**Kick-off: 750 W AC servo motor with cables**

Builders of packing and assembly machines buy our 200 V class drives, but we have no motor of this size to sell with them. I want an AC servo motor with position feedback and two attached cables.

**Ratings.** 750 W: 2.4 N m at 3000 rpm, 7.1 N m peak, 4500 rpm top speed at light load. The drive gives 4 A continuous and 12 A peak. Rotor inertia at most 1.2 kg cm², as these axes start and stop all day.

**Machine side.** 80 mm square flange, pilot 70 h7 and 3 mm high, four 6 mm holes on a 90 mm circle for M5 cap screws fitted from behind. Shaft 19 h6, ending 35 mm from the mounting face, with a 6 x 6 x 22 key and an M5 thread 10 mm deep. It carries 392 N across the middle of that length and 147 N along it, either way, for 20,000 hours.

**Drive side.** 10,000 counts a turn, true within 3 counts, over one RS-485 pair on a 5 V supply. Free cable at least 180 mm, ending in 4-way and 6-way Mini-Universal MATE-N-LOK plugs. Each cable takes a 50 N pull. Protective earth has its own connection.

**Room and surroundings.** At most 130 mm behind the mounting face, 60 mm from axis to cable outlets (free cable excepted) and 2.6 kg. Air to 40 °C, mounted on a 170 x 160 x 12 mm aluminium plate. IP65, except at the shaft opening and plugs.

**Volume and cost.** 50,000 a year on our own lines, so dedicated tooling is welcome. Factory cost aim: 110 dollars, cables included.

We mould, grind, wind, press, plate, machine and assemble electronics in house. Regular suppliers cover forgings, rubber, gears, castings, springs, extrusions, powder metal, glass, sheet-metal work and heat treatment.

## Design

**What the ratings demand**

1. **Load cases.** 2.4 N m at 314 rad/s is 754 W. The drive's currents ask for about 0.6 N m/A at both 4 A and 12 A. The bearing centres are 72 mm apart and the 392 N acts 26 mm ahead of the front one. That puts 392 × 98/72 = 534 N on the front bearing and 142 N on the rear.

**Torque without a heavy rotor**

2. **A 40.2 mm rotor in a 41 mm bore.** With a 43.75 mm stack, rated torque needs 2.4/(2π × 0.0205² × 0.04375) = 21 kPa of shear at the bore, which suits neodymium magnets. Inertia is about 0.95 kg cm²: magnets 0.42, cores 0.25, shaft 0.18, the rest 0.1. A rotor 25% wider could be 36% shorter for the same torque. Its magnets and cores would then have 1.56 times the inertia, about 1.3 kg cm² in all, which is over the limit.

3. **Eight poles, twelve teeth.** Each tooth has its own coil, so end turns are short. Cogging repeats every 15°, so the magnets sit in two packs turned 7.5° against each other. Each pack has eight arcs 3.8 mm thick, bonded between ribs on a sintered core and wrapped in aramid cord.

4. **48 turns a tooth, four coils in series, in star.** I estimate 0.64 N m/A at rated current with the magnets at 100 °C. Back-EMF at 4500 rpm is then 0.64/√3 × 471 = 174 V, or about 190 V with cold magnets. With 56 turns the hot figure would be 203 V, above the supply; with 44 turns, 4 A would give only 2.35 N m.

5. **Whole-ring laminations.** Separate tooth segments would hold more copper, but twelve of them must be joined to a true bore with a 0.4 mm air gap. A stamped ring gets its bore from the die. The price is a 1.9 mm lane between coils for the winding needle.

**Holding a hot steel stator in aluminium**

6. **Extruded 6061-T6 housing.** The flats are 79 mm apart and the stator bore is 75 mm, which leaves 2 mm of wall. A cast barrel with 1° of draft would lose 1.3 mm a side over its 74.2 mm. Extrusion also gives the corner channels, which clear an 8.5 mm M5 head by 0.3 mm.

7. **Shrink fit.** The stack is 75.15 +0.05/−0.04 mm in a 75 H6 bore, so 0.09 to 0.20 mm tight. At 110 °C the aluminium outgrows the steel by 11.5 × 10⁻⁶ × 75 × 90 = 0.08 mm, so the loosest pair still grips. The tightest gives 0.20/75 × 69 GPa = 184 MPa, and I estimate about 220 MPa with bending at the flats. That rules out 6063. The minimum yield of 6061-T6 is 240 MPa, only 9% above my estimate, so the wall stress must be calculated in full before release.

8. **Heat.** At 2.4 N m the current is 2.4/0.64 = 3.75 A. Copper loss is then 3 × 3.75² × 0.92 Ω = 39 W cold, about 55 W hot. I estimate 78 W in all, with the frame near 110 °C and the winding near 126 °C on the specified plate. Hence class F slot liners, PPS insulators, HNBR seals on the frame, a power cable rated for 125 °C and a heat warning label. A 105 °C cable would fall 5 °C short of the frame.

**Keeping the shaft, and the encoder disc, in place**

9. **Front bearing 6204, held both ways.** Its inner ring sits between a shaft collar and a shim with circlip. Its outer ring sits between the flange's shoulder and a 2 mm plate, which nips it by 0.25 mm nominally and at least 0.08 mm. Thrust can then move the disc only by the bearing's own play. With 50 N of spring preload, the equivalent load is 0.56 × 534 + 2 × 197 = 693 N. Against a catalogue rating of 12.7 kN, that is about 34,000 hours at 3000 rpm.

10. **Rear bearing 6002, free to slide.** Between the bearings the housing outgrows the shaft by about 0.07 mm. A second fixed bearing would take that as load, so this outer ring slides in its seat under a wave washer.

**Ten thousand true counts**

11. **Optical disc with 2500 lines.** Four edges a line give 10,000 counts. An on-axis magnetic sensor is cheaper, but a typical 0.2° error is over five counts. The disc has 0.15 mm of room a side on its hub. It is centred with the shaft turning until its track runs out by under 0.005 mm, then bonded. At 14.5 mm radius that leaves about 0.3 count of error.

12. **A closed chamber.** A moulded base pegs the detector board in place. A dust ring holds the LED 0.7 mm from the disc and carries the encoder board.

**Sealing and cable pull**

13. **Seals squeezed by fixed amounts.** O-rings of 1 mm cord lie in 0.8 mm grooves on both spigots. The encoder cover's gasket goes from 1 to 0.8 mm, limited by moulded dowels; feet do the same under the power cap.

14. **Pull goes into plastic, not solder.** Each cable has a 7.8 mm crimp ring. One bears on a forked wall in the power cap, the other on the edge of the cover's window.

15. **Connections.** A ring board joins 24 coil ends into three phases and a star point. Hand-joined, sleeved wires would cost labour on every motor. Earth has its own M3 screw and lock washer on bare housing metal under the cap.

**Making it at 50,000 a year**

- Housing: extruded, sawn, bored, tapped, anodised with bore, ends and earth seat masked.
- Flange and rear bracket: die-cast A380, with 0.5 mm of stock on machined faces. Spigot and bearing seat are turned in one chucking, so they run true to each other.
- Laminations, bearing plate, balance rings: stamped. The stack is seam-welded.
- Slot liners: cut from film and folded hot.
- Shaft: C45, turned, milled, then ground between its tapped centres.
- Rotor cores: sintered with their ribs, bore ground.
- Insulators, encoder base, dust ring: moulded PPS-GF40. Cover, hood, power cap: PBT-GF30.
- Disc hub: turned aluminium. Grommets: moulded rubber. Cover gasket: die-cut.
- Bought: bearings, magnets, wire, code disc, LED, O-rings, springs, screws, key, plugs, crimp rings.

**Assembly and service**

1. Stack and weld the sheets; add insulators, liners and pins; wind; solder the ring board; varnish.
2. Heat the housing to 180 °C and shrink it on. Connect power and earth, then fit the power cap.
3. Build the rotor, slip the bearing plate on, press on both bearings and lock the front one. Fit the flange and screw the plate to it.
4. Guide the rotor in; fit the flange screws, wave washer and rear bracket.
5. Fit base, detector board, hub and disc; then dust ring and encoder board.
6. Fit the encoder cable and hood to the cover, plug in and close the cover. Test, then fit key and labels.

For service, four screws open the encoder, and two uncover the power cable's entry and the earth screw. The phase joints are closed in by the rear bracket. The stator stays in its housing.

**Check against the brief**

- Rated and peak torque: to be tested. Estimates are 2.55 and 7.2 N m; the peak margin is thin. With the magnets at 110 °C or more, the peak falls to about 7.1 N m or less; if the test falls short, the teeth must be wider.
- 4500 rpm: to be tested; 190 V cold back-EMF is only 10 V below the supply, so the drive's full output voltage on low mains must be checked first.
- Inertia: met, 0.95 of 1.2 kg cm².
- Flange, shaft, key and plugs: met, to the given sizes.
- 20,000 hours: bearing fatigue met, 34,000 hours; grease life at this heat to be tested.
- Counts: 10,000 over one RS-485 pair on 5 V, met; accuracy to be tested.
- Length: met, 114.4 of 130 mm over the rear screw heads. Outlets: met, 53 of 60 mm. Mass: met, 2.3 of 2.6 kg.
- Free cable: met, over 200 mm each against 180. The 50 N pull: to be tested; the encoder cable's ring catches less than 1 mm of the window's edge, and needs a deeper catch if it slips.
- Separate earth: met.
- IP65: to be tested. Only about 1.1 mm of the power cap's side rims presses on the housing's flat, which must grow from 33 to 34 mm to back them fully.
- Temperature: to be tested. The power cable's rating is 125 − 110 = 15 °C above the frame, but the photo sensor is at the edge of its range, so a heat run comes first. It must cover the encoder cable too, which is rated for only 105 °C. Whichever runs too hot needs a higher-rated type.
- Cost: not costed; a priced parts list must be set against the 110 dollars. The castings, extrusion, ring board and sintered cores serve it. The liners need a slot-lining machine, as folding them one bend at a time would be slow.
- Before boards are ordered, the sensor's gap and pin numbers must be checked against its data sheet. The model still has the unchecked sensor gap and pin numbers.

design.py (build123d, millimetres) builds the pieces and their assembly, and ends with product, the parts list, where each made piece names the folder of its shop programs. Its other words: bodies: what moves as one, the first standing still; joins: how the copies of a body hold; joints: a tree, each at 0 in the pose drawn; after: joints that move first; flexible: thin and springy; cables: drawn only; order: each copy with the way it comes from, and how far; show: about six seconds of the product at work; stands: false if it is held, hung or bolted down; mounted: what a wall, door or bench holds; along: threaded on before the wire is fixed; in_place: wound, tied or threaded where it sits; carries: the load of its use; yearly: how many are made in a year; spec: the ratings, loads, sizes and flows of such a product; drives: what moves each axis; tools: tool points with their payload; harnesses: wires and cables with their ends, holds and runs, cut to length; tolerances: datums, sizes and fits that matter, by piece. Part 1 of 2:

FILE: design.py
"""AC servo motor: 750 W, 200 V class, 2.4 N m at 3000 rpm, 80 mm flange, optical encoder, two flying leads.

The round pieces are drawn with z along the shaft, toward its tip, and x toward the side of the leads.
A size that ends in _Z is a station on that axis, from the mounting face.
"""
import math

from build123d import *


# Output end, IEC 60072 style: spigot 70 h7, four holes on PCD 90, shaft 19 h6, key DIN 6885 A 6 x 6
FLANGE = 80
FLANGE_T = 8
FLANGE_R = 4
AXIS_H = FLANGE / 2
PILOT_D, PILOT_H = 70, 3
PILOT_FIT = PILOT_D - 0.01
MOUNT_PCD, MOUNT_D = 90, 6
RECESS_D = 35  # in the pilot, round the shaft and its circlip
SHAFT_D, TIP_Z = 19, 35
KEY_B, KEY_L, KEYWAY_DEPTH, KEY_Z = 6, 22, 3.5, 12
KEYWAY_B = KEY_B - 0.03
KEY_ANGLE = 170
TIP_THREAD, TIP_TAP, TIP_DRILL = 5, 10, 13

# Body
HOUSING_FRONT_Z, HOUSING_REAR_Z, BRACKET_Z, BACK_Z = -10.3, -84.5, -89, -112
HOUSING_L = HOUSING_FRONT_Z - HOUSING_REAR_Z
SIDE, LAND = 39.5, 16.5  # axis to a flat side, and half that flat's width
LAND_STEP, LAND_EDGE = 0.3, 0.5  # on the housing each flat stands proud, between two fine steps
RIDGE, CHANNEL = 38.8, 27  # axis to a ridge's crest, and to its flank in the corner channel
RIDGE_R, CHANNEL_R = 4, 5.5
BODY_SCREW = (23, 35)
COVER_SCREW = (34.5, 22.5)
BODY_SCREW_L, BODY_TAP, BODY_DRILL = 12, 10, 13
POCKET_W, POCKET_DEPTH = 8.4, 5.5
LEAD_IN = 0.5
STOCK = 0.5  # on the machined faces of the die castings
CAST_DRAFT, CORE_DRAFT, MOULD_DRAFT = 1.5, 3, 1
ROOT_R = 0.5  # in the inside corners of castings and mouldings
CLEAR = {2: 2.2, 2.5: 2.8, 3: 3.4, 4: 4.5}
PITCH = {2: 0.4, 2.5: 0.45, 3: 0.5, 4: 0.7, 5: 0.8}

# Spigots and their O-rings
REAR_BORE, FRONT_BORE, EXTRUDED_BORE = 75, 74, 72.5
SPIGOT_L, SPIGOT_PLAY, SPIGOT_WALL, BORE_LEAD = 3.5, 0.03, 3, 0.8
CORD, GROOVE_W, GROOVE_DEPTH, GROOVE_AT = 1, 1.4, 0.8, 0.9

# Stator: 12 teeth, 48 turns of 0.75 mm needle-wound in ordered layers on each, which fill 67% of the room beside the needle's lane; four in series in a star.
# 0.92 ohm a phase; with the magnets at 100 deg C it gives 2.55 N m at 4 A and 7.2 N m at 12 A
TEETH = 12
TOOTH_ANGLE = 360 / TEETH
STATOR_TURN = TOOTH_ANGLE / 2  # a slot faces the power outlet, and one each screw of the bearing plate
SHEET, SHEETS = 0.35, 125
STACK = SHEET * SHEETS
STACK_FRONT_Z = -26
STACK_REAR_Z = STACK_FRONT_Z - STACK
STACK_MID_Z = STACK_FRONT_Z - STACK / 2
SHRINK_FIT, STACK_BAND = 0.15, [-0.04, 0.05]  # in an H6 bore, the smallest stack is still gripped with the housing at 110 deg C
STATOR_BORE = 41
TOOTH_W, SHOE_AT, YOKE_AT, SLOT_MOUTH, SLOT_R = 5.6, 21.5, 33, 2.4, 0.25
SEAM_R = 1
PEG_AT, PEG_HOLE, PEG_D, PEG_L = 34.5, 2, 1.85, 2.5
LINER, LINER_R, CREEPAGE = 0.2, 0.2, 2.5  # the film runs on by the creepage past both ends of the stack, and round the coil at the slot's mouth
SADDLE_H, SADDLE_R, SADDLE_PLAY, SLIGHT_DRAFT = 3, 0.7, 0.05, 0.5
INSULATOR_D, RIM_H, CHEEK_H, CHEEK_W = 72, 4.5, 5, 8.8
POST_H, POST_W, POST_T = 7.25, 3.8, 1.6
PIN_AT, PIN_D, PIN_L, PIN_HOLE, PIN_FOOT, PIN_POINT = (34.4, 3.5), 1.1, 8, 1.15, 1, 0.2
PIN_PAD_HOLE = 1.4
MAGNET_WIRE, COIL_GAP = 0.75, 1.9  # the gap is the lane of the 1.6 mm winding needle
END_BUILD, CROSS_BUILD = 3.8, 4.05  # five layers, drawn tight over the saddle: nested in front, crossing at the pins' end
RING_BOARD_D, RING_BOARD_BORE, RING_BOARD_T = 72, 44, 1.2
RING_BOARD_Z = STACK_REAR_Z - POST_H
BOARD_NOTCH_AT, BOARD_NOTCH_W = 31, 7  # the way of the phase cores to the outlet
PHASE_PAD_AT, PHASE_PAD_PITCH = 24.2, 5.2

# Rotor: 8 poles in two packs, turned half a cogging period against each other
POLES, SKEW = 8, 7.5
PACK_L = 22
ROTOR_REAR_Z = STACK_FRONT_Z - 2 * PACK_L
CORE_D, CORE_BORE, CORE_FIT = 32, 22, 0.04
CORE_RIB_W, CORE_RIB_H = 1.2, 0.6
BOND = 0.05
MAGNET_D, ROTOR_D = 39.7, 40.2
END_RING_T, END_RING_BORE = 2, 22.2
COLLAR_D, REAR_SHOULDER_D, STUB_D = 26, 19, 8
COLLAR_Z = STACK_FRONT_Z + END_RING_T
JOURNAL_END_Z = PILOT_H

# Bearings: both rings of the front one are held both ways, the rear one slides under a wave washer
FRONT_BEARING = (20, 28.6, 47, 14)  # 6204: bore, inner ring, outside, width
REAR_BEARING = (15, 20.4, 32, 9)  # 6002
JOURNAL_FIT = 0.01
FRONT_SEAT_Z = -1.5
PLATE_Z = FRONT_SEAT_Z - FRONT_BEARING[3]
PLATE_D, PLATE_BORE, PLATE_T, PLATE_PCD = 66, 40, 2, 56
PLATE_NIP = 0.25  # the ring is up to 0.12 narrow (ISO 492) and the seat holds +-0.05: 0.08 at least is left
PLATE_SCREW_L, PLATE_TAP, PLATE_DRILL, PLATE_BOSS_D = 8, 7.5, 9.5, 8.2
SHIM_D, SHIM_BORE, SHIM_T = 28, 20.1, 1  # DIN 988, picked to take up the play under the circlip
CLIP_T, CLIP_B, CLIP_LUG, CLIP_HOLE, CLIP_GAP = 1.2, 2.6, 4, 2, 3.6  # DIN 471 20 x 1.2
CLIP_GROOVE_D, CLIP_GROOVE_W = 19, 1.3
CLIP_Z = FRONT_SEAT_Z + SHIM_T
CLIP_GROOVE_Z = CLIP_Z + CLIP_T - CLIP_GROOVE_W
REAR_BEARING_Z = -85
REAR_SEAT_D = REAR_BEARING[2]  # H6: the aluminium seat opens as it warms
WASHER_D, WASHER_BORE, WASHER_T, WASHER_H = 31.6, 26.4, 0.4, 1.6
WASHER_PRESS = 0.2  # it is drawn this far into the bearing; free, it stands 3 high
HUB_WALL, RIB_W, CAST_FILLET = 3, 2.5, 0.8
FLANGE_WEB_Z, SAVER_DEPTH = -1.5, 7.3
BRACKET_T = HOUSING_REAR_Z - BRACKET_Z
BRACKET_PARTING, BRACKET_WEB, BRACKET_HUB_H, BRACKET_BORE = 2.2, 3, 13.5, 24
BRACKET_SEAT = 1

# Encoder: 2500 lines and three commutation tracks on a glass disc. Its controller stores the disc's angle to the poles at the final test
ENCODER_D, ENCODER_PCD, ENCODER_SCREW_ANGLE = 58, 50, 90
BASE_T, BASE_PILOT_H, WALL = 1.5, 1.5, 1.5
BASE_Z = BRACKET_Z - BASE_T
OPTIC_R = 14.5
DETECTOR_W, DETECTOR_IN, DETECTOR_OUT, DETECTOR_T = 26, 10.5, 26.5, 1
DETECTOR_SCREW = (9.5, 20.5)
DETECTOR_PEG, DETECTOR_PEG_HOLE, DETECTOR_PEG_D, DETECTOR_PEG_H = (10.5, 15.8), 1.5, 1.46, 1.4
HEADER_AT, HEADER_PINS, HEADER_PITCH, HEADER_PIN, HEADER_W = 23.5, 9, 1.27, 0.4, 2.1
STRIP_H, STRIP_DEEP, STRIP_TAIL, MATING_L, SPACER_H = 4.3, 4, 2.3, 3, 1.5  # the socket strip, and the header's pins and spacers
DISC_D, DISC_BORE, DISC_T, DISC_Z = 33.2, 13, 1, -93.3  # it runs midway between sensor and LED, with its chrome toward the LED
# The disc goes on after the hub is screwed tight. It is pushed true under a camera while the shaft turns,
# until its track runs out by under 0.005, and the adhesive is then set by UV light.
DISC_FLOAT = 0.15  # its room to be centred, a side
STUB_Z = -94
GAP_CHAIN = 0.05  # plus or minus, on the lengths of shaft and housing, which set the disc's gap
HUB_FLANGE_D, HUB_FLANGE_T, HUB_D, HUB_L, HUB_END, HUB_EDGE = 19, 1.5, 12, 6, 3, 0.3
DUST_RING_H, TOWER_D = 9.5, 6
MAIN_BOARD_Z, MAIN_BOARD_T = BASE_Z - DUST_RING_H, 1.2
LED_D, LED_RIM_D, LED_RIM_T, LED_CAN_H, LED_H, LENS_D = 4.7, 5.4, 0.3, 3.4, 4.5, 4  # TO-46 can with a collimating lens
LED_PITCH, LED_LEAD, LED_HOLE, LED_STAND, LED_ARM_H = 2.54, 0.45, 0.7, 0.5, 4.5
SOCKET_AT = (12, 6)

# Encoder cover
GASKET_T, GASKET_GAP = 1, 0.8
GASKET_BORE = 66
GASKET_NOTCH, GASKET_TONGUE = (31.3, 19.3), 24.8  # eight like cut-outs, so that it seals either way up
COVER_Z = BRACKET_Z - GASKET_GAP
COVER_L = COVER_Z - BACK_Z
COVER_SIDE, COVER_CHANNEL, COVER_RIDGE_R, COVER_CHANNEL_R = 38.4, 26.4, 3.8, 6.1
COVER_WALL, COVER_EDGE_R, COVER_DRAFT = 2, 1, 0.7
COVER_BOSS_WALL = 2.8  # it leaves the gasket a land beside each dowel
NOTCH_AT, NOTCH_R, NOTCH_Z = (18, 30.8), 3, -95
DOWEL_D, DOWEL_SEAT, DOWEL_DEPTH = 5.2, 5.4, 1  # hollow dowels that locate the cover and limit the gasket's squeeze
COVER_SCREW_L = 35

# Outlets. They are drawn with x along the shaft and z away from the side that they sit on.
CAP_WALL = 1.6
RUBBER_GRIP = 0.4  # the grommets' holes are so much smaller than the leads and bosses in them
HOOD_Z, HOOD_L, HOOD_W, HOOD_EAVE, HOOD_H = -100.6, 22.4, 24, 3.8, 11.4
HOOD_SCREW, HOOD_SEAT = (4.6, 8), 7.5
HOOD_BOSS_D, HOOD_BOSS_H, HOOD_PILOT_D, HOOD_PILOT_L = 4.4, 3.8, 1.75, 6.4
WINDOW_AT, WINDOW_L, WINDOW_W = -2.9, 10.6, 8.6
ENCODER_LEAD_D, LEAD_ANGLE = 5.8, 45
LEAD_FOOT, SLEEVE_D, SLEEVE_L = -2.4, 8.6, 11
SLEEVE_ROOT_D, SLEEVE_ROOT_L, CRIMP_SEAT = 10.6, 4.2, 2.6  # the lead's crimp ring lies in the sleeve's root, and catches behind the window's edge
CAP_Z, CAP_L, CAP_W, CAP_H = -69, 30, 34, 13.5
CAP_EAVE, CAP_SLOPE_L, CAP_SHOULDER, CAP_TOP_W = 5, 11, 7, 30
CAP_SCREW, CAP_SEAT, CAP_RECESS_W = (2.3, 14.5), 5.5, 6
CAP_FOOT_D, CAP_TAP, CAP_DRILL = 4.8, 3.2, 3.9  # blind holes, as they lie outside the gasket
POWER_LEAD_D, POWER_LEAD_H = 5.8, 6.5
BUSH_L, BUSH_R, BUSH_TAPER, BUSH_SQUEEZE = 5.5, 4.7, 6, 0.3  # the arch in the cap's end wall is wedged down over the bush
FORK_AT, FORK_W, FORK_SLOT = 7.4, 15.4, 6  # a pull on the lead goes through its crimp ring into this wall of the cap
CRIMP_D, CRIMP_BORE, CRIMP_L = 7.8, 5.3, 4
EARTH_AT, EARTH_SCREW_L, LUG_T, LUG_ROOM = (-6.5, 11.2), 5, 0.8, 7.4  # on a bare spot of the housing, under the cap
LOCK_D, LOCK_BORE, LOCK_T = 5.6, 3.4, 1  # spring lock washer DIN 7980 M3
WIRE_SLOT_Z, WIRE_SLOT_L, WIRE_SLOT_W = -78, 14, 5

# Labels, blank
LABEL_T, LABEL_R = 0.1, 0.6
NAMEPLATE_Z, NAMEPLATE_L, NAMEPLATE_W, NAMEPLATE_AT = -99.4, 17.6, 24, 1
WARNING_Z, WARNING_SIDE = -47.2, 13

# Plugs: AMP Mini-Universal MATE-N-LOK, 4.14 mm pitch
PLUG_PITCH, PLUG_RIM, PLUG_BODY_L, PLUG_L = 4.14, 0.8, 13.7, 23.7
SILO, CAVITY_D, CONTACT_D = 3.7, 2.8, 1.3
MARKER_D, MARKER_BORE, MARKER_L = 2.8, 1.65, 4.5


def turned(point, angle):
    c, s = math.cos(math.radians(angle)), math.sin(math.radians(angle))
    return (point[0] * c - point[1] * s, point[0] * s + point[1] * c)


def around(point, count, start=0):
    return [turned(point, start + 360 * k / count) for k in range(count)]


def both_sides(point):
    return [(point[0], point[1]), (point[0], -point[1])]


def facing_back(points):
    return [(-x, y, *rest) for x, y, *rest in points]


def lean(height, angle):
    return height * math.tan(math.radians(angle))


BODY_SCREWS = around(BODY_SCREW, 4)
COVER_SCREWS = around(COVER_SCREW, 4)
MOUNT_HOLES = around((MOUNT_PCD / 2, 0), 4, 45)
PLATE_SCREWS = around((PLATE_PCD / 2, 0), 3)
ENCODER_SCREWS = around((ENCODER_PCD / 2, 0), 3, ENCODER_SCREW_ANGLE)
DETECTOR_SCREWS = [(side * DETECTOR_SCREW[0], -DETECTOR_SCREW[1]) for side in (1, -1)]
DETECTOR_PEGS = [(side * DETECTOR_PEG[0], -DETECTOR_PEG[1]) for side in (1, -1)]
PINS = [turned(pin, k * TOOTH_ANGLE) for k in range(TEETH) for pin in both_sides(PIN_AT)]
PEGS = around((PEG_AT, 0), 3)


def four_corners(corner):
    return [(*turned(point, 90 * k), *point[2:]) for k in range(4) for point in corner]


BODY_CORNER = [(RIDGE, CHANNEL, RIDGE_R), (CHANNEL, CHANNEL, CHANNEL_R), (CHANNEL, RIDGE, RIDGE_R)]
BODY_OUTLINE = four_corners([(SIDE, LAND), *BODY_CORNER, (LAND, SIDE)])
HOUSING_OUTLINE = four_corners([(SIDE, LAND), (SIDE - LAND_STEP, LAND + LAND_EDGE), *BODY_CORNER, (LAND + LAND_EDGE, SIDE - LAND_STEP), (LAND, SIDE)])
COVER_OUTLINE = four_corners([(COVER_SIDE, COVER_CHANNEL, COVER_RIDGE_R), (COVER_CHANNEL, COVER_CHANNEL, COVER_CHANNEL_R), (COVER_CHANNEL, COVER_SIDE, COVER_RIDGE_R)])
ROOM = COVER_SIDE - COVER_WALL
ROOM_BOSS = [v - CLEAR[3] / 2 - COVER_BOSS_WALL for v in COVER_SCREW]
ROOM_NOTCH = [v - COVER_WALL for v in NOTCH_AT]
COVER_ROOM = four_corners([(ROOM, ROOM_BOSS[1], 1), (*ROOM_BOSS, 2.5), (ROOM_BOSS[0], COVER_SCREW[1], 1), (COVER_CHANNEL - COVER_WALL, ROOM_NOTCH[1], 2), (*ROOM_NOTCH, 5), (ROOM_NOTCH[0], ROOM, 1)])
GASKET_CUT = [(COVER_SIDE, GASKET_NOTCH[1], 0.5), (*GASKET_NOTCH, NOTCH_R), (GASKET_NOTCH[0], GASKET_TONGUE, 1)]
GASKET_OUTLINE = four_corners([*GASKET_CUT, *[(y, x, r) for x, y, r in GASKET_CUT[::-1]]])
WARNING_OUTLINE = [(*corner, LABEL_R) for corner in around((WARNING_SIDE / math.sqrt(3), 0), 3, 90)]


def slot_wall(inset, mouth, tip, radius):
    """The corners round the slot on +x, so far inside the iron. Both ends run along the mouth to x = tip."""
    half = TOOTH_ANGLE / 2
    shoe, yoke, flank, cos = SHOE_AT + inset, YOKE_AT - inset, TOOTH_W / 2 + inset, math.cos(math.radians(half))
    side = [(tip, -mouth / 2), (shoe / cos - lean(mouth / 2, half), -mouth / 2, radius), (*turned((shoe, flank), -half), radius), (*turned((yoke, flank), -half), radius)]
    return [*side, (yoke / cos, 0, radius), *[(x, -y, *r) for x, y, *r in side[::-1]]]


SLOT_OUTLINE = slot_wall(0, SLOT_MOUTH, STATOR_BORE / 2 - 1, SLOT_R)
LINER_L, FLAP_TIP = STACK + 2 * CREEPAGE, SHOE_AT + 1 + CREEPAGE
LINER_OUTSIDE = slot_wall(0, COIL_GAP - 2 * LINER, FLAP_TIP, LINER_R + LINER)
LINER_OUTLINE = LINER_OUTSIDE + slot_wall(LINER, COIL_GAP, FLAP_TIP, LINER_R)[::-1]


def figure(points, plane=Plane.XY):
    """A face through the points; a third number rounds that corner."""
    corners = [point[:2] for point in points]
    clockwise = sum(a[0] * b[1] - a[1] * b[0] for a, b in zip(corners, corners[1:] + corners[:1])) < 0
    with BuildSketch(plane) as sketch:
        Polygon(*(corners[::-1] if clockwise else corners), align=None)
        for x, y, *radius in points:
            if radius:
                fillet(sketch.vertices().sort_by_distance((x, y, 0))[0], radius[0])
    return sketch.sketch


def section(points):
    """Half a section through the axis: radius, z."""
    return figure(points, Plane.XZ)


def annulus(outside, bore):
    with BuildSketch() as sketch:
        Circle(outside / 2)
        Circle(bore / 2, mode=Mode.SUBTRACT)
    return sketch.sketch


def discs(points, diameter, z):
    with BuildSketch(Plane.XY.offset(z)) as sketch:
        with Locations(*points):
            Circle(diameter / 2)
    return sketch.sketch


def drafted(sketch, height, angle):
    """The sketch extruded, with its walls leaning inward by that angle."""
    plane = Plane(sketch.faces()[0])
    with BuildPart() as prism:
        for solid in extrude(sketch, height, mode=Mode.PRIVATE).solids():
            walls = [face for face in solid.faces() if abs(face.normal_at().dot(plane.z_dir)) < 0.5]
            add(solid.draft(walls, plane, math.copysign(angle, height)))
    return prism.part


def screw_notches(z):
    """The room round the heads of the four rear body screws."""
    x, y = NOTCH_AT
    with BuildSketch(Plane.XY.offset(z)) as sketch:
        with PolarLocations(0, 4):
            add(figure([(x, y, NOTCH_R), (y - 1, y), (y - 1, SIDE + 1), (x, SIDE + 1)]))
    return sketch.sketch


def tapped_hole(size, thread, drilled):
    """A blind tapped hole, from z = 0 down."""
    core = (size - PITCH[size]) / 2
    with BuildPart() as hole:
        revolve(section([(0, 0), (size / 2, 0), (size / 2, -thread), (core, -thread), (core, -drilled), (0, -drilled - lean(core, 20))]), Axis.Z)
    return hole.part


def spigot_relief(bore, face, way):
    """What the lathe takes off round a spigot that stands on the joint face at z = face and points that way."""
    r, floor = (bore - SPIGOT_PLAY) / 2, bore / 2 - GROOVE_DEPTH
    inner = bore / 2 - SPIGOT_WALL - LEAD_IN
    steps = [(FLANGE, 0), (r, 0), (r, GROOVE_AT), (floor, GROOVE_AT), (floor, GROOVE_AT + GROOVE_W), (r, GROOVE_AT + GROOVE_W),
             (r, SPIGOT_L - LEAD_IN), (r - LEAD_IN, SPIGOT_L), (inner, SPIGOT_L), (inner, SPIGOT_L + 1), (FLANGE, SPIGOT_L + 1)]
    return section([(x, face + way * z) for x, z in steps])


def creases(part, z):
    """The edges above that z at which two faces meet at an angle."""
    normals = {edge: [face.normal_at(edge @ 0.5) for face in part.faces() if edge in face.edges()] for edge in part.edges() if edge.center().Z > z + 0.01}
    return [edge for edge, pair in normals.items() if pair[0].get_angle(pair[-1]) > 5]


def flange_pockets():
    """The six cored bays between the flange's hub, ribs and spigot"""
    hub, rim = FRONT_BEARING[2] / 2 + HUB_WALL, FRONT_BORE / 2 - SPIGOT_WALL
    mouth = PLATE_Z - STOCK
    slope = lean(FLANGE_WEB_Z - mouth, CORE_DRAFT) / 2
    with BuildPart() as bays:
        revolve(section([(hub - slope, mouth), (rim + slope, mouth), (rim - slope, FLANGE_WEB_Z, 3), (hub + slope, FLANGE_WEB_Z, 1.5)]), Axis.Z)
        with BuildSketch(Plane.XY.offset(FLANGE_WEB_Z + 1), mode=Mode.PRIVATE) as plan:
            with PolarLocations((hub + rim) / 2, 6):
                Rectangle(rim - hub + 4, RIB_W + LEAD_IN)
        add(drafted(plan.sketch, HOUSING_FRONT_Z - FLANGE_WEB_Z - 1, CORE_DRAFT), mode=Mode.SUBTRACT)
        add(drafted(discs(PLATE_SCREWS, PLATE_BOSS_D, FLANGE_WEB_Z + 1), mouth - FLANGE_WEB_Z - 2, CORE_DRAFT), mode=Mode.SUBTRACT)
        fillet(creases(bays.part, mouth), ROOT_R)
    return bays.part


def flange_cores():
    """The bearing seat as cast, and a metal saver in each corner"""
    seat, mouth, floor = FRONT_BEARING[2] / 2, PLATE_Z - STOCK, FRONT_SEAT_Z - STOCK
    with BuildPart() as cores:
        revolve(section([(0, floor), (seat - 0.9, floor, CAST_FILLET), (seat - 0.25, mouth), (0, mouth)]), Axis.Z)
        add(drafted(discs(COVER_SCREWS, 4, HOUSING_FRONT_Z - STOCK), SAVER_DEPTH, CORE_DRAFT))
    return cores.part


def cast_boss(root, face, outline):
    """Half a section of a boss that rises from z = face, with a fillet at its root radius, and goes on through the outline."""
    sunk = face - math.copysign(1, outline[0][1] - face)
    return section([(0, sunk), (root + CAST_FILLET, sunk), (root + CAST_FILLET, face), (root, face, 0.6), *outline, (0, outline[-1][1])])


def flange_casting():
    hub = FRONT_BEARING[2] / 2 + HUB_WALL
    joint, nose, top = HOUSING_FRONT_Z - STOCK, HOUSING_FRONT_Z - SPIGOT_L - STOCK, PILOT_H + STOCK
    rim = FRONT_BORE / 2
    with BuildPart() as casting:
        with BuildSketch(Plane.XY.offset(-FLANGE_T), mode=Mode.PRIVATE) as plan:
            RectangleRounded(FLANGE, FLANGE, FLANGE_R)
        add(drafted(plan.sketch, FLANGE_T + STOCK, CAST_DRAFT))
        add(drafted(figure(BODY_OUTLINE, Plane.XY.offset(-FLANGE_T)), joint + FLANGE_T, CAST_DRAFT))
        revolve(cast_boss(PILOT_D / 2 + STOCK, STOCK, [(PILOT_D / 2 + 0.3, top)]), Axis.Z)
        revolve(cast_boss(rim + STOCK, joint, [(rim + 0.3, nose), (hub + 6, nose), (hub + 6, PLATE_Z - STOCK)]), Axis.Z)
        add(flange_pockets(), mode=Mode.SUBTRACT)
        add(flange_cores(), mode=Mode.SUBTRACT)
        add(drafted(discs([(0, 0)], RECESS_D - 0.6, top), FRONT_SEAT_Z - STOCK - top, CORE_DRAFT), mode=Mode.SUBTRACT)
        with BuildSketch(Plane.XY.offset(STOCK), mode=Mode.PRIVATE) as plan:  # open pockets for the heads of the body screws
            with PolarLocations(0, 4):
                with Locations((BODY_SCREW[0], BODY_SCREW[1] + POCKET_W / 2)):
                    RectangleRounded(POCKET_W, 2 * POCKET_W, POCKET_W / 2 - 0.2)
        add(drafted(plan.sketch, -POCKET_DEPTH - STOCK, CORE_DRAFT), mode=Mode.SUBTRACT)
        add(drafted(discs(MOUNT_HOLES, MOUNT_D - STOCK, STOCK), -FLANGE_T - STOCK, CORE_DRAFT), mode=Mode.SUBTRACT)
    return casting.part


def make_front_flange():
    seat, hub_end = FRONT_BEARING[2] / 2, PLATE_Z + PLATE_NIP
    pilot = PILOT_FIT / 2
    with BuildPart() as flange:
        add(flange_casting())
        revolve(section([(FLANGE, 0), (pilot, 0), (pilot, PILOT_H - LEAD_IN), (pilot - LEAD_IN, PILOT_H), (RECESS_D / 2 + LEAD_IN, PILOT_H),
                         (RECESS_D / 2, PILOT_H - LEAD_IN), (RECESS_D / 2, FRONT_SEAT_Z), (seat, FRONT_SEAT_Z), (seat, hub_end + LEAD_IN),
                         (seat + LEAD_IN, hub_end), (FLANGE, hub_end), (FLANGE, hub_end - 2), (0, hub_end - 2), (0, PILOT_H + 2), (FLANGE, PILOT_H + 2)]),
                Axis.Z, mode=Mode.SUBTRACT)
        revolve(spigot_relief(FRONT_BORE, HOUSING_FRONT_Z, -1), Axis.Z, mode=Mode.SUBTRACT)
        with Locations(*MOUNT_HOLES):
            Hole(MOUNT_D / 2)
        with Locations(*BODY_SCREWS):
            Hole(CLEAR[4] / 2)
        with Locations(*[Location((x, y, hub_end), (180, 0, 0)) for x, y in PLATE_SCREWS]):
            add(tapped_hole(3, PLATE_TAP, PLATE_DRILL), mode=Mode.SUBTRACT)
    return flange.part


def make_housing():
    """Its rear face lies on z = 0. The stator is shrunk in from behind, up to the step in the bore."""
    rear, front, step = REAR_BORE / 2, FRONT_BORE / 2, STACK_FRONT_Z - HOUSING_REAR_Z
    ease = lean(BORE_LEAD, 20)
    with BuildPart() as housing:
        extrude(figure(HOUSING_OUTLINE), HOUSING_L)
        revolve(section([(0, 0), (rear + ease, 0), (rear, BORE_LEAD), (rear, step), (front, step), (front, HOUSING_L - BORE_LEAD), (front + ease, HOUSING_L), (0, HOUSING_L)]),
                Axis.Z, mode=Mode.SUBTRACT)
        with Locations(*[Location((x, y, HOUSING_L)) for x, y in BODY_SCREWS], *[Location((x, y, 0), (180, 0, 0)) for x, y in BODY_SCREWS]):
            add(tapped_hole(4, BODY_TAP, BODY_DRILL), mode=Mode.SUBTRACT)
        with Locations(*[Location((x, y, 0), (180, 0, 0)) for x, y in COVER_SCREWS]):
            add(tapped_hole(3, BODY_TAP, BODY_DRILL), mode=Mode.SUBTRACT)
        with BuildSketch(Plane.YZ.offset(SIDE)):  # the power cores' slot
            with Locations((0, WIRE_SLOT_Z - HOUSING_REAR_Z)):
                SlotOverall(WIRE_SLOT_L, WIRE_SLOT_W)
        extrude(amount=-8, mode=Mode.SUBTRACT)
        with Locations(*[Location((SIDE, y, CAP_Z + x - HOUSING_REAR_Z), (0, 90, 0)) for x, y in both_sides(CAP_SCREW)]):
            add(tapped_hole(2.5, CAP_TAP, CAP_DRILL), mode=Mode.SUBTRACT)
        with Locations(Location((SIDE, -EARTH_AT[1], CAP_Z + EARTH_AT[0] - HOUSING_REAR_Z), (0, 90, 0))):  # the earth screw's thread
            Hole(3 / 2, depth=EARTH_SCREW_L)
    return housing.part


BRACKET_TAPS = [(2.5, ENCODER_SCREWS), (2, DETECTOR_SCREWS)]
BRACKET_FLOOR = REAR_BEARING_Z - WASHER_H - BRACKET_Z


def bracket_casting():
    seat, rim = REAR_BEARING[2] / 2, REAR_BORE / 2
    hub, wall = seat + HUB_WALL, rim - SPIGOT_WALL
    joint, nose, top = BRACKET_T + STOCK, BRACKET_T + SPIGOT_L + STOCK, BRACKET_HUB_H
    parting = figure(BODY_OUTLINE, Plane.XY.offset(BRACKET_PARTING))
    with BuildPart() as casting:
        add(drafted(parting, joint - BRACKET_PARTING, CORE_DRAFT))
        add(drafted(parting, -STOCK - BRACKET_PARTING, CORE_DRAFT))
        revolve(cast_boss(rim + STOCK, joint, [(rim + 0.3, nose), (hub + 2, nose), (hub + 2, top)]), Axis.Z)
        revolve(section([(hub - 0.3, top), (hub + 0.2, BRACKET_WEB, CAST_FILLET), (wall - 0.3, BRACKET_WEB, CAST_FILLET), (wall + 0.3, top)]), Axis.Z, mode=Mode.SUBTRACT)
        with BuildSketch(Plane.XY.offset(BRACKET_WEB - 1), mode=Mode.PRIVATE) as plan:  # ribs
            with PolarLocations((hub + wall) / 2, 6, ENCODER_SCREW_ANGLE):
                Rectangle(wall - hub + 2, RIB_W)
        add(drafted(plan.sketch, 2.2, 2 * CORE_DRAFT))
        for size, points in BRACKET_TAPS:
            add(drafted(discs(points, size + 4, BRACKET_WEB - 1), BRACKET_T - BRACKET_WEB + 1, 2 * CORE_DRAFT))
        revolve(section([(0, top), (seat - 0.25, top), (seat - 0.8, BRACKET_FLOOR + STOCK, CAST_FILLET), (BRACKET_BORE / 2 - 0.6, BRACKET_FLOOR + STOCK),
                         (BRACKET_BORE / 2 - 0.3, -STOCK), (0, -STOCK)]), Axis.Z, mode=Mode.SUBTRACT)
        add(drafted(screw_notches(-STOCK), STOCK + BRACKET_SEAT, CORE_DRAFT), mode=Mode.SUBTRACT)
    return casting.part


def make_rear_bracket():
    """Its rear face lies on z = 0."""
    seat, bore = REAR_SEAT_D / 2, BRACKET_BORE / 2
    with BuildPart() as bracket:
        add(bracket_casting())
        revolve(section([(FLANGE, 0), (bore + LEAD_IN, 0), (bore, LEAD_IN), (bore, BRACKET_FLOOR), (seat, BRACKET_FLOOR), (seat, BRACKET_HUB_H - LEAD_IN),
                         (seat + LEAD_IN, BRACKET_HUB_H), (0, BRACKET_HUB_H), (0, -1), (FLANGE, -1)]), Axis.Z, mode=Mode.SUBTRACT)
        revolve(spigot_relief(REAR_BORE, BRACKET_T, 1), Axis.Z, mode=Mode.SUBTRACT)
        with Locations(*BODY_SCREWS):
            Hole(CLEAR[4] / 2)
        with Locations(*COVER_SCREWS):
            Hole(CLEAR[3] / 2)
        extrude(discs(COVER_SCREWS, DOWEL_SEAT, 0), DOWEL_DEPTH, mode=Mode.SUBTRACT)
        for size, points in BRACKET_TAPS:
            with Locations(*points):
                Hole(size / 2)
    return bracket.part


def make_bearing_plate():
    with BuildPart() as plate:
        extrude(annulus(PLATE_D, PLATE_BORE), PLATE_T)
        with Locations(*PLATE_SCREWS):
            Hole(CLEAR[3] / 2)
    return plate.part


def make_lamination():
    """The twelve tooth segments of a layer are stamped as one ring"""
    with BuildPart() as lamination:
        with BuildSketch():
            add(annulus(REAR_BORE + SHRINK_FIT, STATOR_BORE))
            with PolarLocations(0, TEETH, TOOTH_ANGLE / 2):
                add(figure(SLOT_OUTLINE), mode=Mode.SUBTRACT)
            with PolarLocations(REAR_BORE / 2, TEETH):  # grooves for the stacking jig and the weld seams
                Circle(SEAM_R, mode=Mode.SUBTRACT)
            with Locations(*PEGS):
                Circle(PEG_HOLE / 2, mode=Mode.SUBTRACT)
        extrude(amount=SHEET)
    return lamination.part


def make_slot_liner():
    """One unbroken film round the slot on +x. Its flaps line the mouth while the needle winds, and are then tucked back over the coils."""
    with BuildPart() as liner:
        extrude(figure(LINER_OUTLINE), LINER_L)
    return liner.part


def make_insulator():
    """It is pegged to the stack's end face at z = 0. On each tooth a saddle carries the coil over the liners' ends, between a cheek and a post."""
    inner, outer, half = SHOE_AT - SADDLE_PLAY, YOKE_AT + SADDLE_PLAY, TOOTH_W / 2 - SADDLE_PLAY
    top = half - lean(SADDLE_H, SLIGHT_DRAFT)
    with BuildPart() as tooth:
        with BuildSketch(mode=Mode.PRIVATE) as plan:
            Rectangle(inner, CHEEK_W, align=(Align.MIN, Align.CENTER))
            Circle(STATOR_BORE / 2, mode=Mode.SUBTRACT)
        add(drafted(plan.sketch, CHEEK_H, SLIGHT_DRAFT))
        saddle = [(-half, 0), (half, 0), (top, SADDLE_H, SADDLE_R), (-top, SADDLE_H, SADDLE_R)]
        extrude(figure(saddle, Plane.YZ.offset(inner - 0.5)), outer - inner + 1)
        with BuildSketch(Plane.XY.offset(RIM_H), mode=Mode.PRIVATE) as plan:
            with Locations((outer + 0.1, 0)):
                RectangleRounded(POST_T, POST_W, ROOT_R, align=(Align.MIN, Align.CENTER))
        add(drafted(plan.sketch, POST_H - RIM_H, MOULD_DRAFT))
    with BuildPart() as insulator:
        with BuildSketch(mode=Mode.PRIVATE) as plan:
            Circle(INSULATOR_D / 2)
            RegularPolygon(outer, TEETH, major_radius=False, rotation=TOOTH_ANGLE / 2, mode=Mode.SUBTRACT)
        add(drafted(plan.sketch, RIM_H, SLIGHT_DRAFT))
        with PolarLocations(0, TEETH):
            add(tooth.part)
        add(drafted(discs(PEGS, PEG_D, 0), -PEG_L, SLIGHT_DRAFT))
        chamfer(insulator.edges().group_by(Axis.Z)[0], 0.3)
        extrude(discs(PINS, PIN_HOLE, PIN_FOOT), RIM_H, mode=Mode.SUBTRACT)
    return insulator.part


def make_coil():
    """The turns round the tooth on +x, centred on z = 0, with both ends wrapped round their pins."""
    width, length = TOOTH_W + 2 * LINER, STACK + 2 * SADDLE_H
    with BuildPart() as coil:
        for x in (SHOE_AT + LINER, YOKE_AT - LINER):
            side = lean(x, TOOTH_ANGLE / 2) - (COIL_GAP / math.cos(math.radians(TOOTH_ANGLE / 2)) + width) / 2
            front, rear = min(side, END_BUILD), min(side, CROSS_BUILD)
            with BuildSketch(Plane.YZ.offset(x)):
                with Locations((0, (front - rear) / 2)):
                    RectangleRounded(width + 2 * side, length + front + rear, SADDLE_R + rear)
        loft()
        with BuildSketch(Plane.YZ):
            RectangleRounded(width, length, SADDLE_R)
        extrude(amount=SIDE, mode=Mode.SUBTRACT)
        chamfer([edge for face in coil.faces() if face.inner_wires() for edge in face.edges()], LINER_R)
        wraps = -STACK / 2 - RIM_H - 0.1
        with BuildSketch(Plane.XY.offset(wraps)):
            with Locations(*both_sides(PIN_AT)):
                Rectangle(4, MAGNET_WIRE, align=(Align.MAX, Align.CENTER))
        extrude(amount=-MAGNET_WIRE)
        extrude(discs(both_sides(PIN_AT), PIN_D + 2 * MAGNET_WIRE, wraps), -2 * MAGNET_WIRE)
        with Locations(*both_sides(PIN_AT)):
            Hole(PIN_D / 2 + 0.02)
    return coil.part


def make_terminal_pin():
    with BuildPart() as pin:
        extrude(discs([(0, 0)], PIN_D, 0), PIN_L)
        chamfer(pin.edges().filter_by(GeomType.CIRCLE), PIN_POINT)
    return pin.part


def make_connection_board():
    with BuildPart() as board:
        extrude(annulus(RING_BOARD_D, RING_BOARD_BORE), RING_BOARD_T)
        with BuildSketch():
            with Locations((-RING_BOARD_D / 2, 0)):
                SlotOverall(RING_BOARD_D - 2 * BOARD_NOTCH_AT, BOARD_NOTCH_W)
        extrude(amount=RING_BOARD_T, mode=Mode.SUBTRACT)
        with Locations(*[turned(pin, STATOR_TURN) for pin in PINS]):
            Hole(PIN_PAD_HOLE / 2)
    return board.part


FRONT_JOURNAL, REAR_JOURNAL, CORE_SEAT = FRONT_BEARING[0] + JOURNAL_FIT, REAR_BEARING[0] + JOURNAL_FIT, CORE_BORE + CORE_FIT
SHAFT_FRONT = [(SHAFT_D, TIP_Z, JOURNAL_END_Z), (FRONT_JOURNAL, JOURNAL_END_Z, PLATE_Z), (COLLAR_D, PLATE_Z, COLLAR_Z)]  # diameter, from, to
SHAFT_REAR = [(STUB_D - 0.02, STUB_Z, REAR_BEARING_Z - 1), (REAR_JOURNAL, REAR_BEARING_Z - 1, REAR_BEARING_Z + REAR_BEARING[3]),
              (REAR_SHOULDER_D, REAR_BEARING_Z + REAR_BEARING[3], ROTOR_REAR_Z - END_RING_T - 1), (CORE_SEAT, ROTOR_REAR_Z - END_RING_T - 1, COLLAR_Z)]
SHAFT_EDGE = 0.5
RELIEF_W, RELIEF_DEPTH = 1.5, 0.2  # wheel run-outs at the ground shoulders
RELIEFS = [(FRONT_JOURNAL, PLATE_Z + RELIEF_W), (REAR_JOURNAL, SHAFT_REAR[1][2]), (CORE_SEAT, COLLAR_Z)]
STUB_TAP, STUB_DRILL = 7, 9
CENTRE = 0.6  # the 60 degree centres are so much wider than their threads


def shaft_outline(steps):
    """Radius and z along steps that rise from one end, each with its lead-in; a low step is all lead-in."""
    points = []
    for d, start, stop in steps:
        if not points or d / 2 - points[-1][0] > 2 * SHAFT_EDGE:
            points.append((d / 2 - SHAFT_EDGE, start))
        points += [(d / 2, start + math.copysign(SHAFT_EDGE, stop - start)), (d / 2, stop)]
    return points


def make_shaft():
    """z = 0 lies in the mounting face; the keyway looks along +x."""
    front, rear = shaft_outline(SHAFT_FRONT), shaft_outline(SHAFT_REAR)
    with BuildPart() as shaft:
        revolve(section([(0, TIP_Z), *front, *rear[::-1], (0, STUB_Z)]), Axis.Z)
        for d, z in RELIEFS:
            with BuildSketch(Plane.XY.offset(z)):
                add(annulus(d + 1, d - 2 * RELIEF_DEPTH))
            extrude(amount=-RELIEF_W, mode=Mode.SUBTRACT)
        with BuildSketch(Plane.XY.offset(CLIP_GROOVE_Z)):
            add(annulus(FRONT_JOURNAL + 1, CLIP_GROOVE_D))
        extrude(amount=CLIP_GROOVE_W, mode=Mode.SUBTRACT)
        with BuildSketch(Plane.YZ.offset(SHAFT_D / 2 - KEYWAY_DEPTH)):
            with Locations((0, KEY_Z + KEY_L)):
                SlotOverall(2 * KEY_L, KEYWAY_B, rotation=90)
        extrude(amount=KEY_B, mode=Mode.SUBTRACT)
        for end, size, thread, drilled in (Pos(0, 0, TIP_Z), TIP_THREAD, TIP_TAP, TIP_DRILL), (Location((0, 0, STUB_Z), (180, 0, 0)), 3, STUB_TAP, STUB_DRILL):
            with Locations(end):
                add(tapped_hole(size, thread, drilled), mode=Mode.SUBTRACT)
                CounterSinkHole(size / 2, (size + CENTRE) / 2, depth=2, counter_sink_angle=60)
    return shaft.part


def make_key():
    with BuildPart() as key:
        with BuildSketch():
            SlotOverall(KEY_L, KEY_B)
        extrude(amount=KEY_B)
        chamfer(key.edges().filter_by(Axis.Z, reverse=True), 0.3)
    return key.part


def core_outline():
    with BuildSketch() as sketch:
        Circle(CORE_D / 2)
        with PolarLocations(CORE_D / 2, POLES, 180 / POLES):  # ribs that space the magnets and take their torque
            RectangleRounded(2 * CORE_RIB_H, CORE_RIB_W, 0.3)
    return sketch.sketch


def make_rotor_core():
    with BuildPart() as core:
        extrude(core_outline(), PACK_L)
        with Locations((0, 0, PACK_L)):
            CounterSinkHole(CORE_BORE / 2, CORE_BORE / 2 + LEAD_IN, counter_sink_angle=90)
    return core.part


def make_magnet():
    with BuildPart() as magnet:
        with BuildSketch():
            add(annulus(MAGNET_D, CORE_D + 2 * BOND))
            add(figure([(0, 0), turned((SIDE, 0), -180 / POLES), turned((SIDE, 0), 180 / POLES)]), mode=Mode.INTERSECT)
            with PolarLocations(CORE_D / 2, POLES, 180 / POLES):
                Rectangle(10, CORE_RIB_W + 2 * BOND, mode=Mode.SUBTRACT)
        extrude(amount=PACK_L - 2 * BOND)
    return magnet.part


def make_balance_ring():
    with BuildPart() as ring:
        extrude(annulus(MAGNET_D, END_RING_BORE), END_RING_T)
    return ring.part


def make_magnet_band():
    with BuildPart() as band:
        extrude(annulus(ROTOR_D, MAGNET_D + 0.04), 2 * (PACK_L + END_RING_T))
    return band.part


def make_inner_ring(bore, ring, outside, width):
    with BuildPart() as inner:
        extrude(annulus(ring, bore), width)
        chamfer(inner.edges().filter_by(GeomType.CIRCLE).group_by(SortBy.RADIUS)[0], 0.3)
        with Locations((0, 0, width / 2)):  # raceway
            Torus((outside + bore) / 4, (outside - bore) / 7 + 0.02, mode=Mode.SUBTRACT)
    return inner.part


def make_outer_ring(bore, ring, outside, width):
    with BuildPart() as outer:
        extrude(annulus(outside, ring + 0.1), width)
        chamfer(outer.edges().filter_by(GeomType.CIRCLE).group_by(SortBy.RADIUS)[-1], 0.4)
        with BuildSketch(Plane.XY, Plane.XY.offset(width - 0.4)):  # the seals lie below the ring's faces
            Circle(0.43 * outside)
        extrude(amount=0.4, mode=Mode.SUBTRACT)
        with Locations((0, 0, width / 2)):  # the row of balls
            Torus((outside + bore) / 4, (outside - bore) / 7)
    return outer.part


def make_shim_ring():
    with BuildPart() as shim:
        extrude(annulus(SHIM_D, SHIM_BORE), SHIM_T)
    return shim.part


def make_circlip():
    inner, across = CLIP_GROOVE_D / 2, (CLIP_GAP + CLIP_LUG) / 2
    down = math.sqrt((inner + CLIP_LUG - CLIP_HOLE) ** 2 - across ** 2)
    with BuildPart() as clip:
        with BuildSketch() as flat:
            with Locations((0, 0.2 * CLIP_B)):  # the ring thins toward its lugs
                Circle(inner + 0.8 * CLIP_B)
            with Locations((-across, -0.6 * inner), (across, -0.6 * inner)):
                Rectangle(CLIP_LUG, inner + CLIP_LUG, align=(Align.CENTER, Align.MAX))
            Circle(inner + CLIP_LUG, mode=Mode.INTERSECT)
            Circle(inner, mode=Mode.SUBTRACT)
            Rectangle(CLIP_GAP, inner + 2 * CLIP_LUG, align=(Align.CENTER, Align.MAX), mode=Mode.SUBTRACT)
            fillet(flat.vertices(), 0.15 * CLIP_B)
            with Locations((-across, -down), (across, -down)):
                Circle(CLIP_HOLE / 2, mode=Mode.SUBTRACT)
        extrude(amount=CLIP_T)
    return clip.part


def make_wave_washer():
    wave = (WASHER_H + WASHER_PRESS - WASHER_T) / 2
    rims = [Edge.make_spline([(*turned((d / 2, 0), a), wave + wave * math.cos(math.radians(3 * a))) for a in range(0, 360, 10)], periodic=True)
            for d in (WASHER_BORE, WASHER_D)]
    with BuildPart() as washer:
        extrude(Face.make_surface_from_curves(*rims), WASHER_T, dir=(0, 0, 1))
    return washer.part


def make_lock_washer():
    with BuildPart() as washer:
        extrude(annulus(LOCK_D, LOCK_BORE), LOCK_T)
        with Locations(Location((LOCK_D / 2, 0, LOCK_T / 2), (30, 0, 0))):  # the slanting split
            Box(LOCK_D / 2, 0.2, 4 * LOCK_T, mode=Mode.SUBTRACT)
    return washer.part


def make_o_ring(bore):
    with BuildPart() as ring:
        Torus((bore + CORD) / 2, CORD / 2)
    return ring.part


def make_encoder_base():
    """It lies on the bracket at z = 0. Like the rest of the encoder and the cover, it is drawn with z toward the back."""
    pilot, seat, top = BRACKET_BORE / 2 - 0.05, ENCODER_D / 2 + 0.15, BASE_T + 1  # the seat takes the dust ring
    rim = seat + WALL
    with BuildPart() as base:
        revolve(section([(0, -BASE_PILOT_H), (pilot - 0.3, -BASE_PILOT_H), (pilot - lean(BASE_PILOT_H, MOULD_DRAFT), 0.3 - BASE_PILOT_H), (pilot, 0, ROOT_R),
                         (rim, 0), (rim - lean(top, MOULD_DRAFT), top), (seat + 0.2, top), (seat, BASE_T, 0.3), (0, BASE_T)]), Axis.Z)
        Hole(HUB_FLANGE_D / 2 + 1)
        with Locations(*ENCODER_SCREWS):
            Hole(CLEAR[2.5] / 2)
        with Locations(*DETECTOR_SCREWS):
            Hole(CLEAR[2] / 2)
        add(drafted(discs(DETECTOR_PEGS, DETECTOR_PEG_D, BASE_T), DETECTOR_PEG_H, SLIGHT_DRAFT))  # they place the sensor under the tracks
        chamfer(base.edges().group_by(Axis.Z)[-1], 0.3)
    return base.part


def make_detector_board():
    with BuildPart() as board:
        with BuildSketch():
            Circle(DETECTOR_OUT)
            with Locations((0, -DETECTOR_IN)):
                Rectangle(DETECTOR_W, DETECTOR_OUT, align=(Align.CENTER, Align.MAX), mode=Mode.INTERSECT)
        extrude(amount=DETECTOR_T)
        with Locations(*DETECTOR_PEGS):
            Hole(DETECTOR_PEG_HOLE / 2)
        with Locations(*DETECTOR_SCREWS):
            Hole(CLEAR[2] / 2)
        with Locations((0, -HEADER_AT)):
            with GridLocations(HEADER_PITCH, 0, HEADER_PINS, 1):
                Hole(0.65 / 2)
    return board.part


def make_encoder_board():
    with BuildPart() as board:
        extrude(discs([(0, 0)], ENCODER_D, 0), MAIN_BOARD_T)
        with Locations(*ENCODER_SCREWS):
            Hole(2.7 / 2)
        with Locations((0, -HEADER_AT)):
            with GridLocations(HEADER_PITCH, 0, HEADER_PINS, 1):
                Hole(0.65 / 2)
        with Locations((0, -OPTIC_R)):
            with GridLocations(LED_PITCH, 0, 2, 1):
                Hole(LED_HOLE / 2)
    return board.part


def make_stacking_header():
    stack = DUST_RING_H - DETECTOR_T - STRIP_H - 0.4  # the dust ring, not the header, seats the board
    with BuildPart() as header:
        with BuildSketch(Plane.XY, Plane.XY.offset(stack - SPACER_H)):
            Rectangle(HEADER_PINS * HEADER_PITCH, HEADER_W)
        extrude(amount=SPACER_H)
        with BuildSketch(Plane.XY.offset(0.1 - DETECTOR_T)):
            with GridLocations(HEADER_PITCH, 0, HEADER_PINS, 1):
                Rectangle(HEADER_PIN, HEADER_PIN)
        extrude(amount=DETECTOR_T - 0.1 + stack + MATING_L)
    return header.part


def make_socket_strip():
    with BuildPart() as strip:
        with BuildSketch():
            Rectangle(HEADER_PINS * HEADER_PITCH, HEADER_W)
        extrude(amount=STRIP_H)
        with BuildSketch(Plane.XY.offset(STRIP_H)):
            with GridLocations(HEADER_PITCH, 0, HEADER_PINS, 1):
                Rectangle(HEADER_PIN + 0.2, HEADER_PIN)
        extrude(amount=-STRIP_DEEP, mode=Mode.SUBTRACT)
        with BuildSketch():
            with GridLocations(HEADER_PITCH, 0, HEADER_PINS, 1):
                Rectangle(HEADER_PIN, HEADER_PIN)
        extrude(amount=-STRIP_TAIL)
    return strip.part


def make_led():
    """The can's base lies on z = 0."""
    with BuildPart() as led:
        with BuildSketch(Plane.XZ):
            with BuildLine():
                Polyline((0, LED_H), (0, 0), (LED_RIM_D / 2, 0), (LED_RIM_D / 2, LED_RIM_T), (LED_D / 2, LED_RIM_T), (LED_D / 2, LED_CAN_H), (LENS_D / 2, LED_CAN_H))
                TangentArc((0, LED_H), (LENS_D / 2, LED_CAN_H), tangent=(1, 0))
            make_face()
        revolve(axis=Axis.Z)
        with BuildSketch():
            with GridLocations(LED_PITCH, 0, 2, 1):
                Circle(LED_LEAD / 2)
        extrude(amount=-LED_STAND - MAIN_BOARD_T - 1)
    return led.part


def led_pocket():
    with BuildPart() as pocket:
        add(drafted(discs([(0, -OPTIC_R)], LED_D + 0.25, DUST_RING_H), -LED_ARM_H, MOULD_DRAFT))
        extrude(discs([(0, -OPTIC_R)], LED_RIM_D + 0.2, DUST_RING_H), -1.1)
    return pocket.part


def make_dust_ring():
    """It closes the disc's chamber, carries the encoder board, and holds the LED over the disc's tracks."""
    inside = ENCODER_D / 2 - WALL
    with BuildPart() as ring:
        with BuildSketch(Plane.XY.offset(DUST_RING_H), mode=Mode.PRIVATE) as plan:
            add(annulus(ENCODER_D, 2 * inside))
            with Locations(*ENCODER_SCREWS):
                Circle(TOWER_D / 2)
                Circle(CLEAR[2.5] / 2, mode=Mode.SUBTRACT)
            roots = [v for v in plan.vertices() if math.isclose(math.hypot(v.X, v.Y), inside) and min(math.dist((v.X, v.Y), p) for p in ENCODER_SCREWS) < TOWER_D]
            fillet(roots, ROOT_R)
        add(drafted(plan.sketch, -DUST_RING_H, COVER_DRAFT))
        with BuildSketch(Plane.XY.offset(DUST_RING_H), mode=Mode.PRIVATE) as plan:  # the LED's pocket, on two arms that straddle the header
            with Locations((0, -OPTIC_R)):
                Circle(LED_RIM_D / 2 + WALL)
                with PolarLocations(ENCODER_D / 4, 2, -135, 180):
                    Rectangle(ENCODER_D / 2, WALL)
            Circle(inside + WALL / 2, mode=Mode.INTERSECT)
        add(drafted(plan.sketch, -LED_ARM_H, MOULD_DRAFT))
        add(led_pocket(), mode=Mode.SUBTRACT)
    return ring.part

def make_disc_hub():
    """The disc's seat lies on z = 0; the closed end bears on the shaft's end."""
    spigot, floor = DISC_BORE / 2 - DISC_FLOAT, DISC_Z - STUB_Z
    with BuildPart() as hub:
        revolve(section([(CLEAR[3] / 2, HUB_END), (spigot - HUB_EDGE, HUB_END), (spigot, HUB_END - HUB_EDGE), (spigot, 0), (HUB_FLANGE_D / 2, 0), (HUB_FLANGE_D / 2, -HUB_FLANGE_T),
                         (HUB_D / 2, -HUB_FLANGE_T), (HUB_D / 2, -HUB_L), (STUB_D / 2 + HUB_EDGE, -HUB_L), (STUB_D / 2, HUB_EDGE - HUB_L), (STUB_D / 2, floor),
                         (CLEAR[3] / 2, floor)]), Axis.Z)
    return hub.part


def make_code_disc():
    with BuildPart() as disc:
        extrude(annulus(DISC_D, DISC_BORE), DISC_T)
        chamfer(disc.edges().filter_by(GeomType.CIRCLE), 0.15)
    return disc.part


def hood_seat():
    """The plane that the hood sits on, in the cover's coordinates: it leans with the cover's draft."""
    along = COVER_Z - HOOD_Z
    s, c = math.sin(math.radians(COVER_DRAFT)), math.cos(math.radians(COVER_DRAFT))
    return Plane((lean(along, COVER_DRAFT) - COVER_SIDE, 0, along), x_dir=(-s, 0, -c), z_dir=(-c, 0, s))


def cover_room():
    with BuildPart() as room:
        add(drafted(figure(facing_back(COVER_ROOM)), COVER_L - COVER_WALL, COVER_DRAFT))
        fillet(room.edges().group_by(Axis.Z)[-1], 0.6)
    return room.part


def cover_notches():
    with BuildPart() as notches:
        add(drafted(screw_notches(0), COVER_Z - NOTCH_Z, MOULD_DRAFT))
        add(drafted(discs(around((NOTCH_AT[0] + 3.6, NOTCH_AT[1] + 3), 4), 5.2, 0), COVER_L - COVER_WALL, COVER_DRAFT))  # cores the ridges out
        fillet(notches.edges().group_by(Axis.Z)[-1], ROOT_R)
        mirror(about=Plane.YZ, mode=Mode.REPLACE)
    return notches.part


def cover_window():
    with BuildPart() as window:
        with BuildSketch(hood_seat().offset(1), mode=Mode.PRIVATE) as plan:
            with Locations((WINDOW_AT, 0)):
                RectangleRounded(WINDOW_L, WINDOW_W, 2)
        add(drafted(plan.sketch, -COVER_WALL - 1.5, CORE_DRAFT))
    return window.part


def hood_pilots():
    with BuildPart() as pilots:
        with BuildSketch(hood_seat().offset(HOOD_BOSS_H)):
            with Locations(*both_sides(HOOD_SCREW)):
                Circle(HOOD_PILOT_D / 2)
        extrude(amount=-HOOD_PILOT_L)
    return pilots.part


def cover_screw_holes():
    return drafted(discs(facing_back(COVER_SCREWS), CLEAR[3] + 0.25, COVER_L), -COVER_L - GASKET_GAP - DOWEL_DEPTH, SLIGHT_DRAFT)


def make_encoder_cover():
    """Its rim lies on z = 0; the hood's side is -x."""
    screws = facing_back(COVER_SCREWS)
    with BuildPart() as cover:
        add(drafted(figure(COVER_OUTLINE), COVER_L, COVER_DRAFT))
        fillet(cover.edges().group_by(Axis.Z)[-1], COVER_EDGE_R)
        add(cover_room(), mode=Mode.SUBTRACT)
        add(cover_notches(), mode=Mode.SUBTRACT)
        add(drafted(discs(screws, DOWEL_D, 0), -GASKET_GAP - DOWEL_DEPTH, MOULD_DRAFT))
        add(cover_screw_holes(), mode=Mode.SUBTRACT)
        add(cover_window(), mode=Mode.SUBTRACT)
        with BuildSketch(hood_seat().offset(-0.5), mode=Mode.PRIVATE) as plan:
            with Locations(*both_sides(HOOD_SCREW)):
                Circle(HOOD_BOSS_D / 2)
        add(drafted(plan.sketch, HOOD_BOSS_H + 0.5, CAST_DRAFT))
        with BuildSketch(Plane.XY.offset(COVER_L - COVER_WALL + 0.5), mode=Mode.PRIVATE) as plan:  # ribs behind the hood's screws
            with Locations(*both_sides((0.4 - ROOM, HOOD_SCREW[1]))):
                RectangleRounded(2.4, 3.2, 0.6)
        add(drafted(plan.sketch, 3 - COVER_L, COVER_DRAFT))
        fillet(cover.edges(Select.NEW).sort_by(SortBy.LENGTH)[-4:], ROOT_R)
        add(hood_pilots(), mode=Mode.SUBTRACT)
    return cover.part


def make_cover_gasket():
    with BuildPart() as gasket:
        extrude(figure(GASKET_OUTLINE), GASKET_T)
        Hole(GASKET_BORE / 2)
    return gasket.part


def lead_plane():
    """Square to the encoder lead, where it crosses the hood's seat."""
    run, rise = turned((1, 0), LEAD_ANGLE)
    return Plane((LEAD_FOOT, 0, 0), x_dir=(0, 1, 0), z_dir=(run, 0, rise))


def hood_form(wall):
    """The gabled hood's outside or, with a wall, the room under it."""
    drop = wall * math.hypot(1, (HOOD_H - HOOD_EAVE) / (HOOD_L / 2))
    with BuildPart() as form:
        with BuildSketch(Plane.XY.offset(GASKET_GAP), mode=Mode.PRIVATE) as plan:
            RectangleRounded(HOOD_L - 2 * wall, HOOD_W - 2 * wall, 0.8 if wall else 1.5)
        add(drafted(plan.sketch, HOOD_H, MOULD_DRAFT))
        gable = [(-HOOD_L / 2, 0), (HOOD_L / 2, 0), (HOOD_L / 2, HOOD_EAVE - drop), (0, HOOD_H - drop, 1), (-HOOD_L / 2, HOOD_EAVE - drop)]
        extrude(section(gable), HOOD_W, both=True, mode=Mode.INTERSECT)
    return form.part


def hood_eye(length=SLEEVE_L + 2):
    """The hood's hole, which squeezes the grommet's sleeve onto the lead."""
    with BuildPart() as eye:
        with BuildSketch(lead_plane()):
            Circle(SLEEVE_D / 2 - 0.15)
        extrude(amount=length)
    return eye.part


def hood_room():
    """The room under the hood, round the two towers that stand on the cover's bosses."""
    with BuildPart() as room:
        add(hood_form(CAP_WALL))
        fillet(creases(room.part, GASKET_GAP), ROOT_R)
        with BuildSketch(Plane.XY.offset(HOOD_H), mode=Mode.PRIVATE) as plan:
            with Locations(*both_sides((HOOD_SCREW[0] + 3, HOOD_SCREW[1] + 3))):
                RectangleRounded(HOOD_BOSS_D + 9, HOOD_BOSS_D + 9, 3.6)
        add(drafted(plan.sketch, HOOD_BOSS_H - HOOD_H, MOULD_DRAFT), mode=Mode.SUBTRACT)
    return room.part


def make_encoder_hood():
    screws = both_sides(HOOD_SCREW)
    with BuildPart() as hood:
        add(hood_form(0))
        add(hood_room(), mode=Mode.SUBTRACT)
        add(drafted(discs(screws, HOOD_BOSS_D + 0.4, HOOD_H), HOOD_SEAT - HOOD_H, MOULD_DRAFT), mode=Mode.SUBTRACT)
        with Locations(*screws):
            Hole(2.5 / 2)
        add(hood_eye(), mode=Mode.SUBTRACT)
    return hood.part


def encoder_lead_bore(length=SLEEVE_L):
    with BuildPart() as bore:
        with BuildSketch(lead_plane().offset(-SLEEVE_D)):
            Circle((ENCODER_LEAD_D - RUBBER_GRIP) / 2)
        extrude(amount=length + SLEEVE_D)
        with BuildSketch(lead_plane().offset(-SLEEVE_D)):  # the crimp ring's seat
            Circle(CRIMP_D / 2)
        extrude(amount=CRIMP_SEAT + SLEEVE_D)
        split(bisect_by=Plane.XY)
    return bore.part


def make_encoder_grommet():
    """The hood's gasket and the lead's sleeve in one."""
    with BuildPart() as grommet:
        with BuildSketch(lead_plane().offset(-SLEEVE_D)):
            Circle(SLEEVE_D / 2)
        extrude(amount=SLEEVE_L + SLEEVE_D)
        with BuildSketch(lead_plane().offset(-SLEEVE_D)):
            Circle(SLEEVE_ROOT_D / 2)
        extrude(amount=SLEEVE_ROOT_L + SLEEVE_D)
        split(bisect_by=Plane.XY)
        with BuildSketch():
            RectangleRounded(HOOD_L - 1, HOOD_W, 1.5)
            with Locations(*both_sides(HOOD_SCREW)):
                Circle((HOOD_BOSS_D - RUBBER_GRIP) / 2, mode=Mode.SUBTRACT)
        extrude(amount=GASKET_T)
        add(encoder_lead_bore(), mode=Mode.SUBTRACT)
    return grommet.part


def cap_recesses(width, z):
    """The two screw recesses, open to the cap's sides."""
    with BuildSketch(Plane.XY.offset(z)) as sketch:
        with Locations(*both_sides((CAP_SCREW[0], CAP_SCREW[1] + 3))):
            SlotCenterToCenter(6, width, rotation=90)
    return sketch.sketch
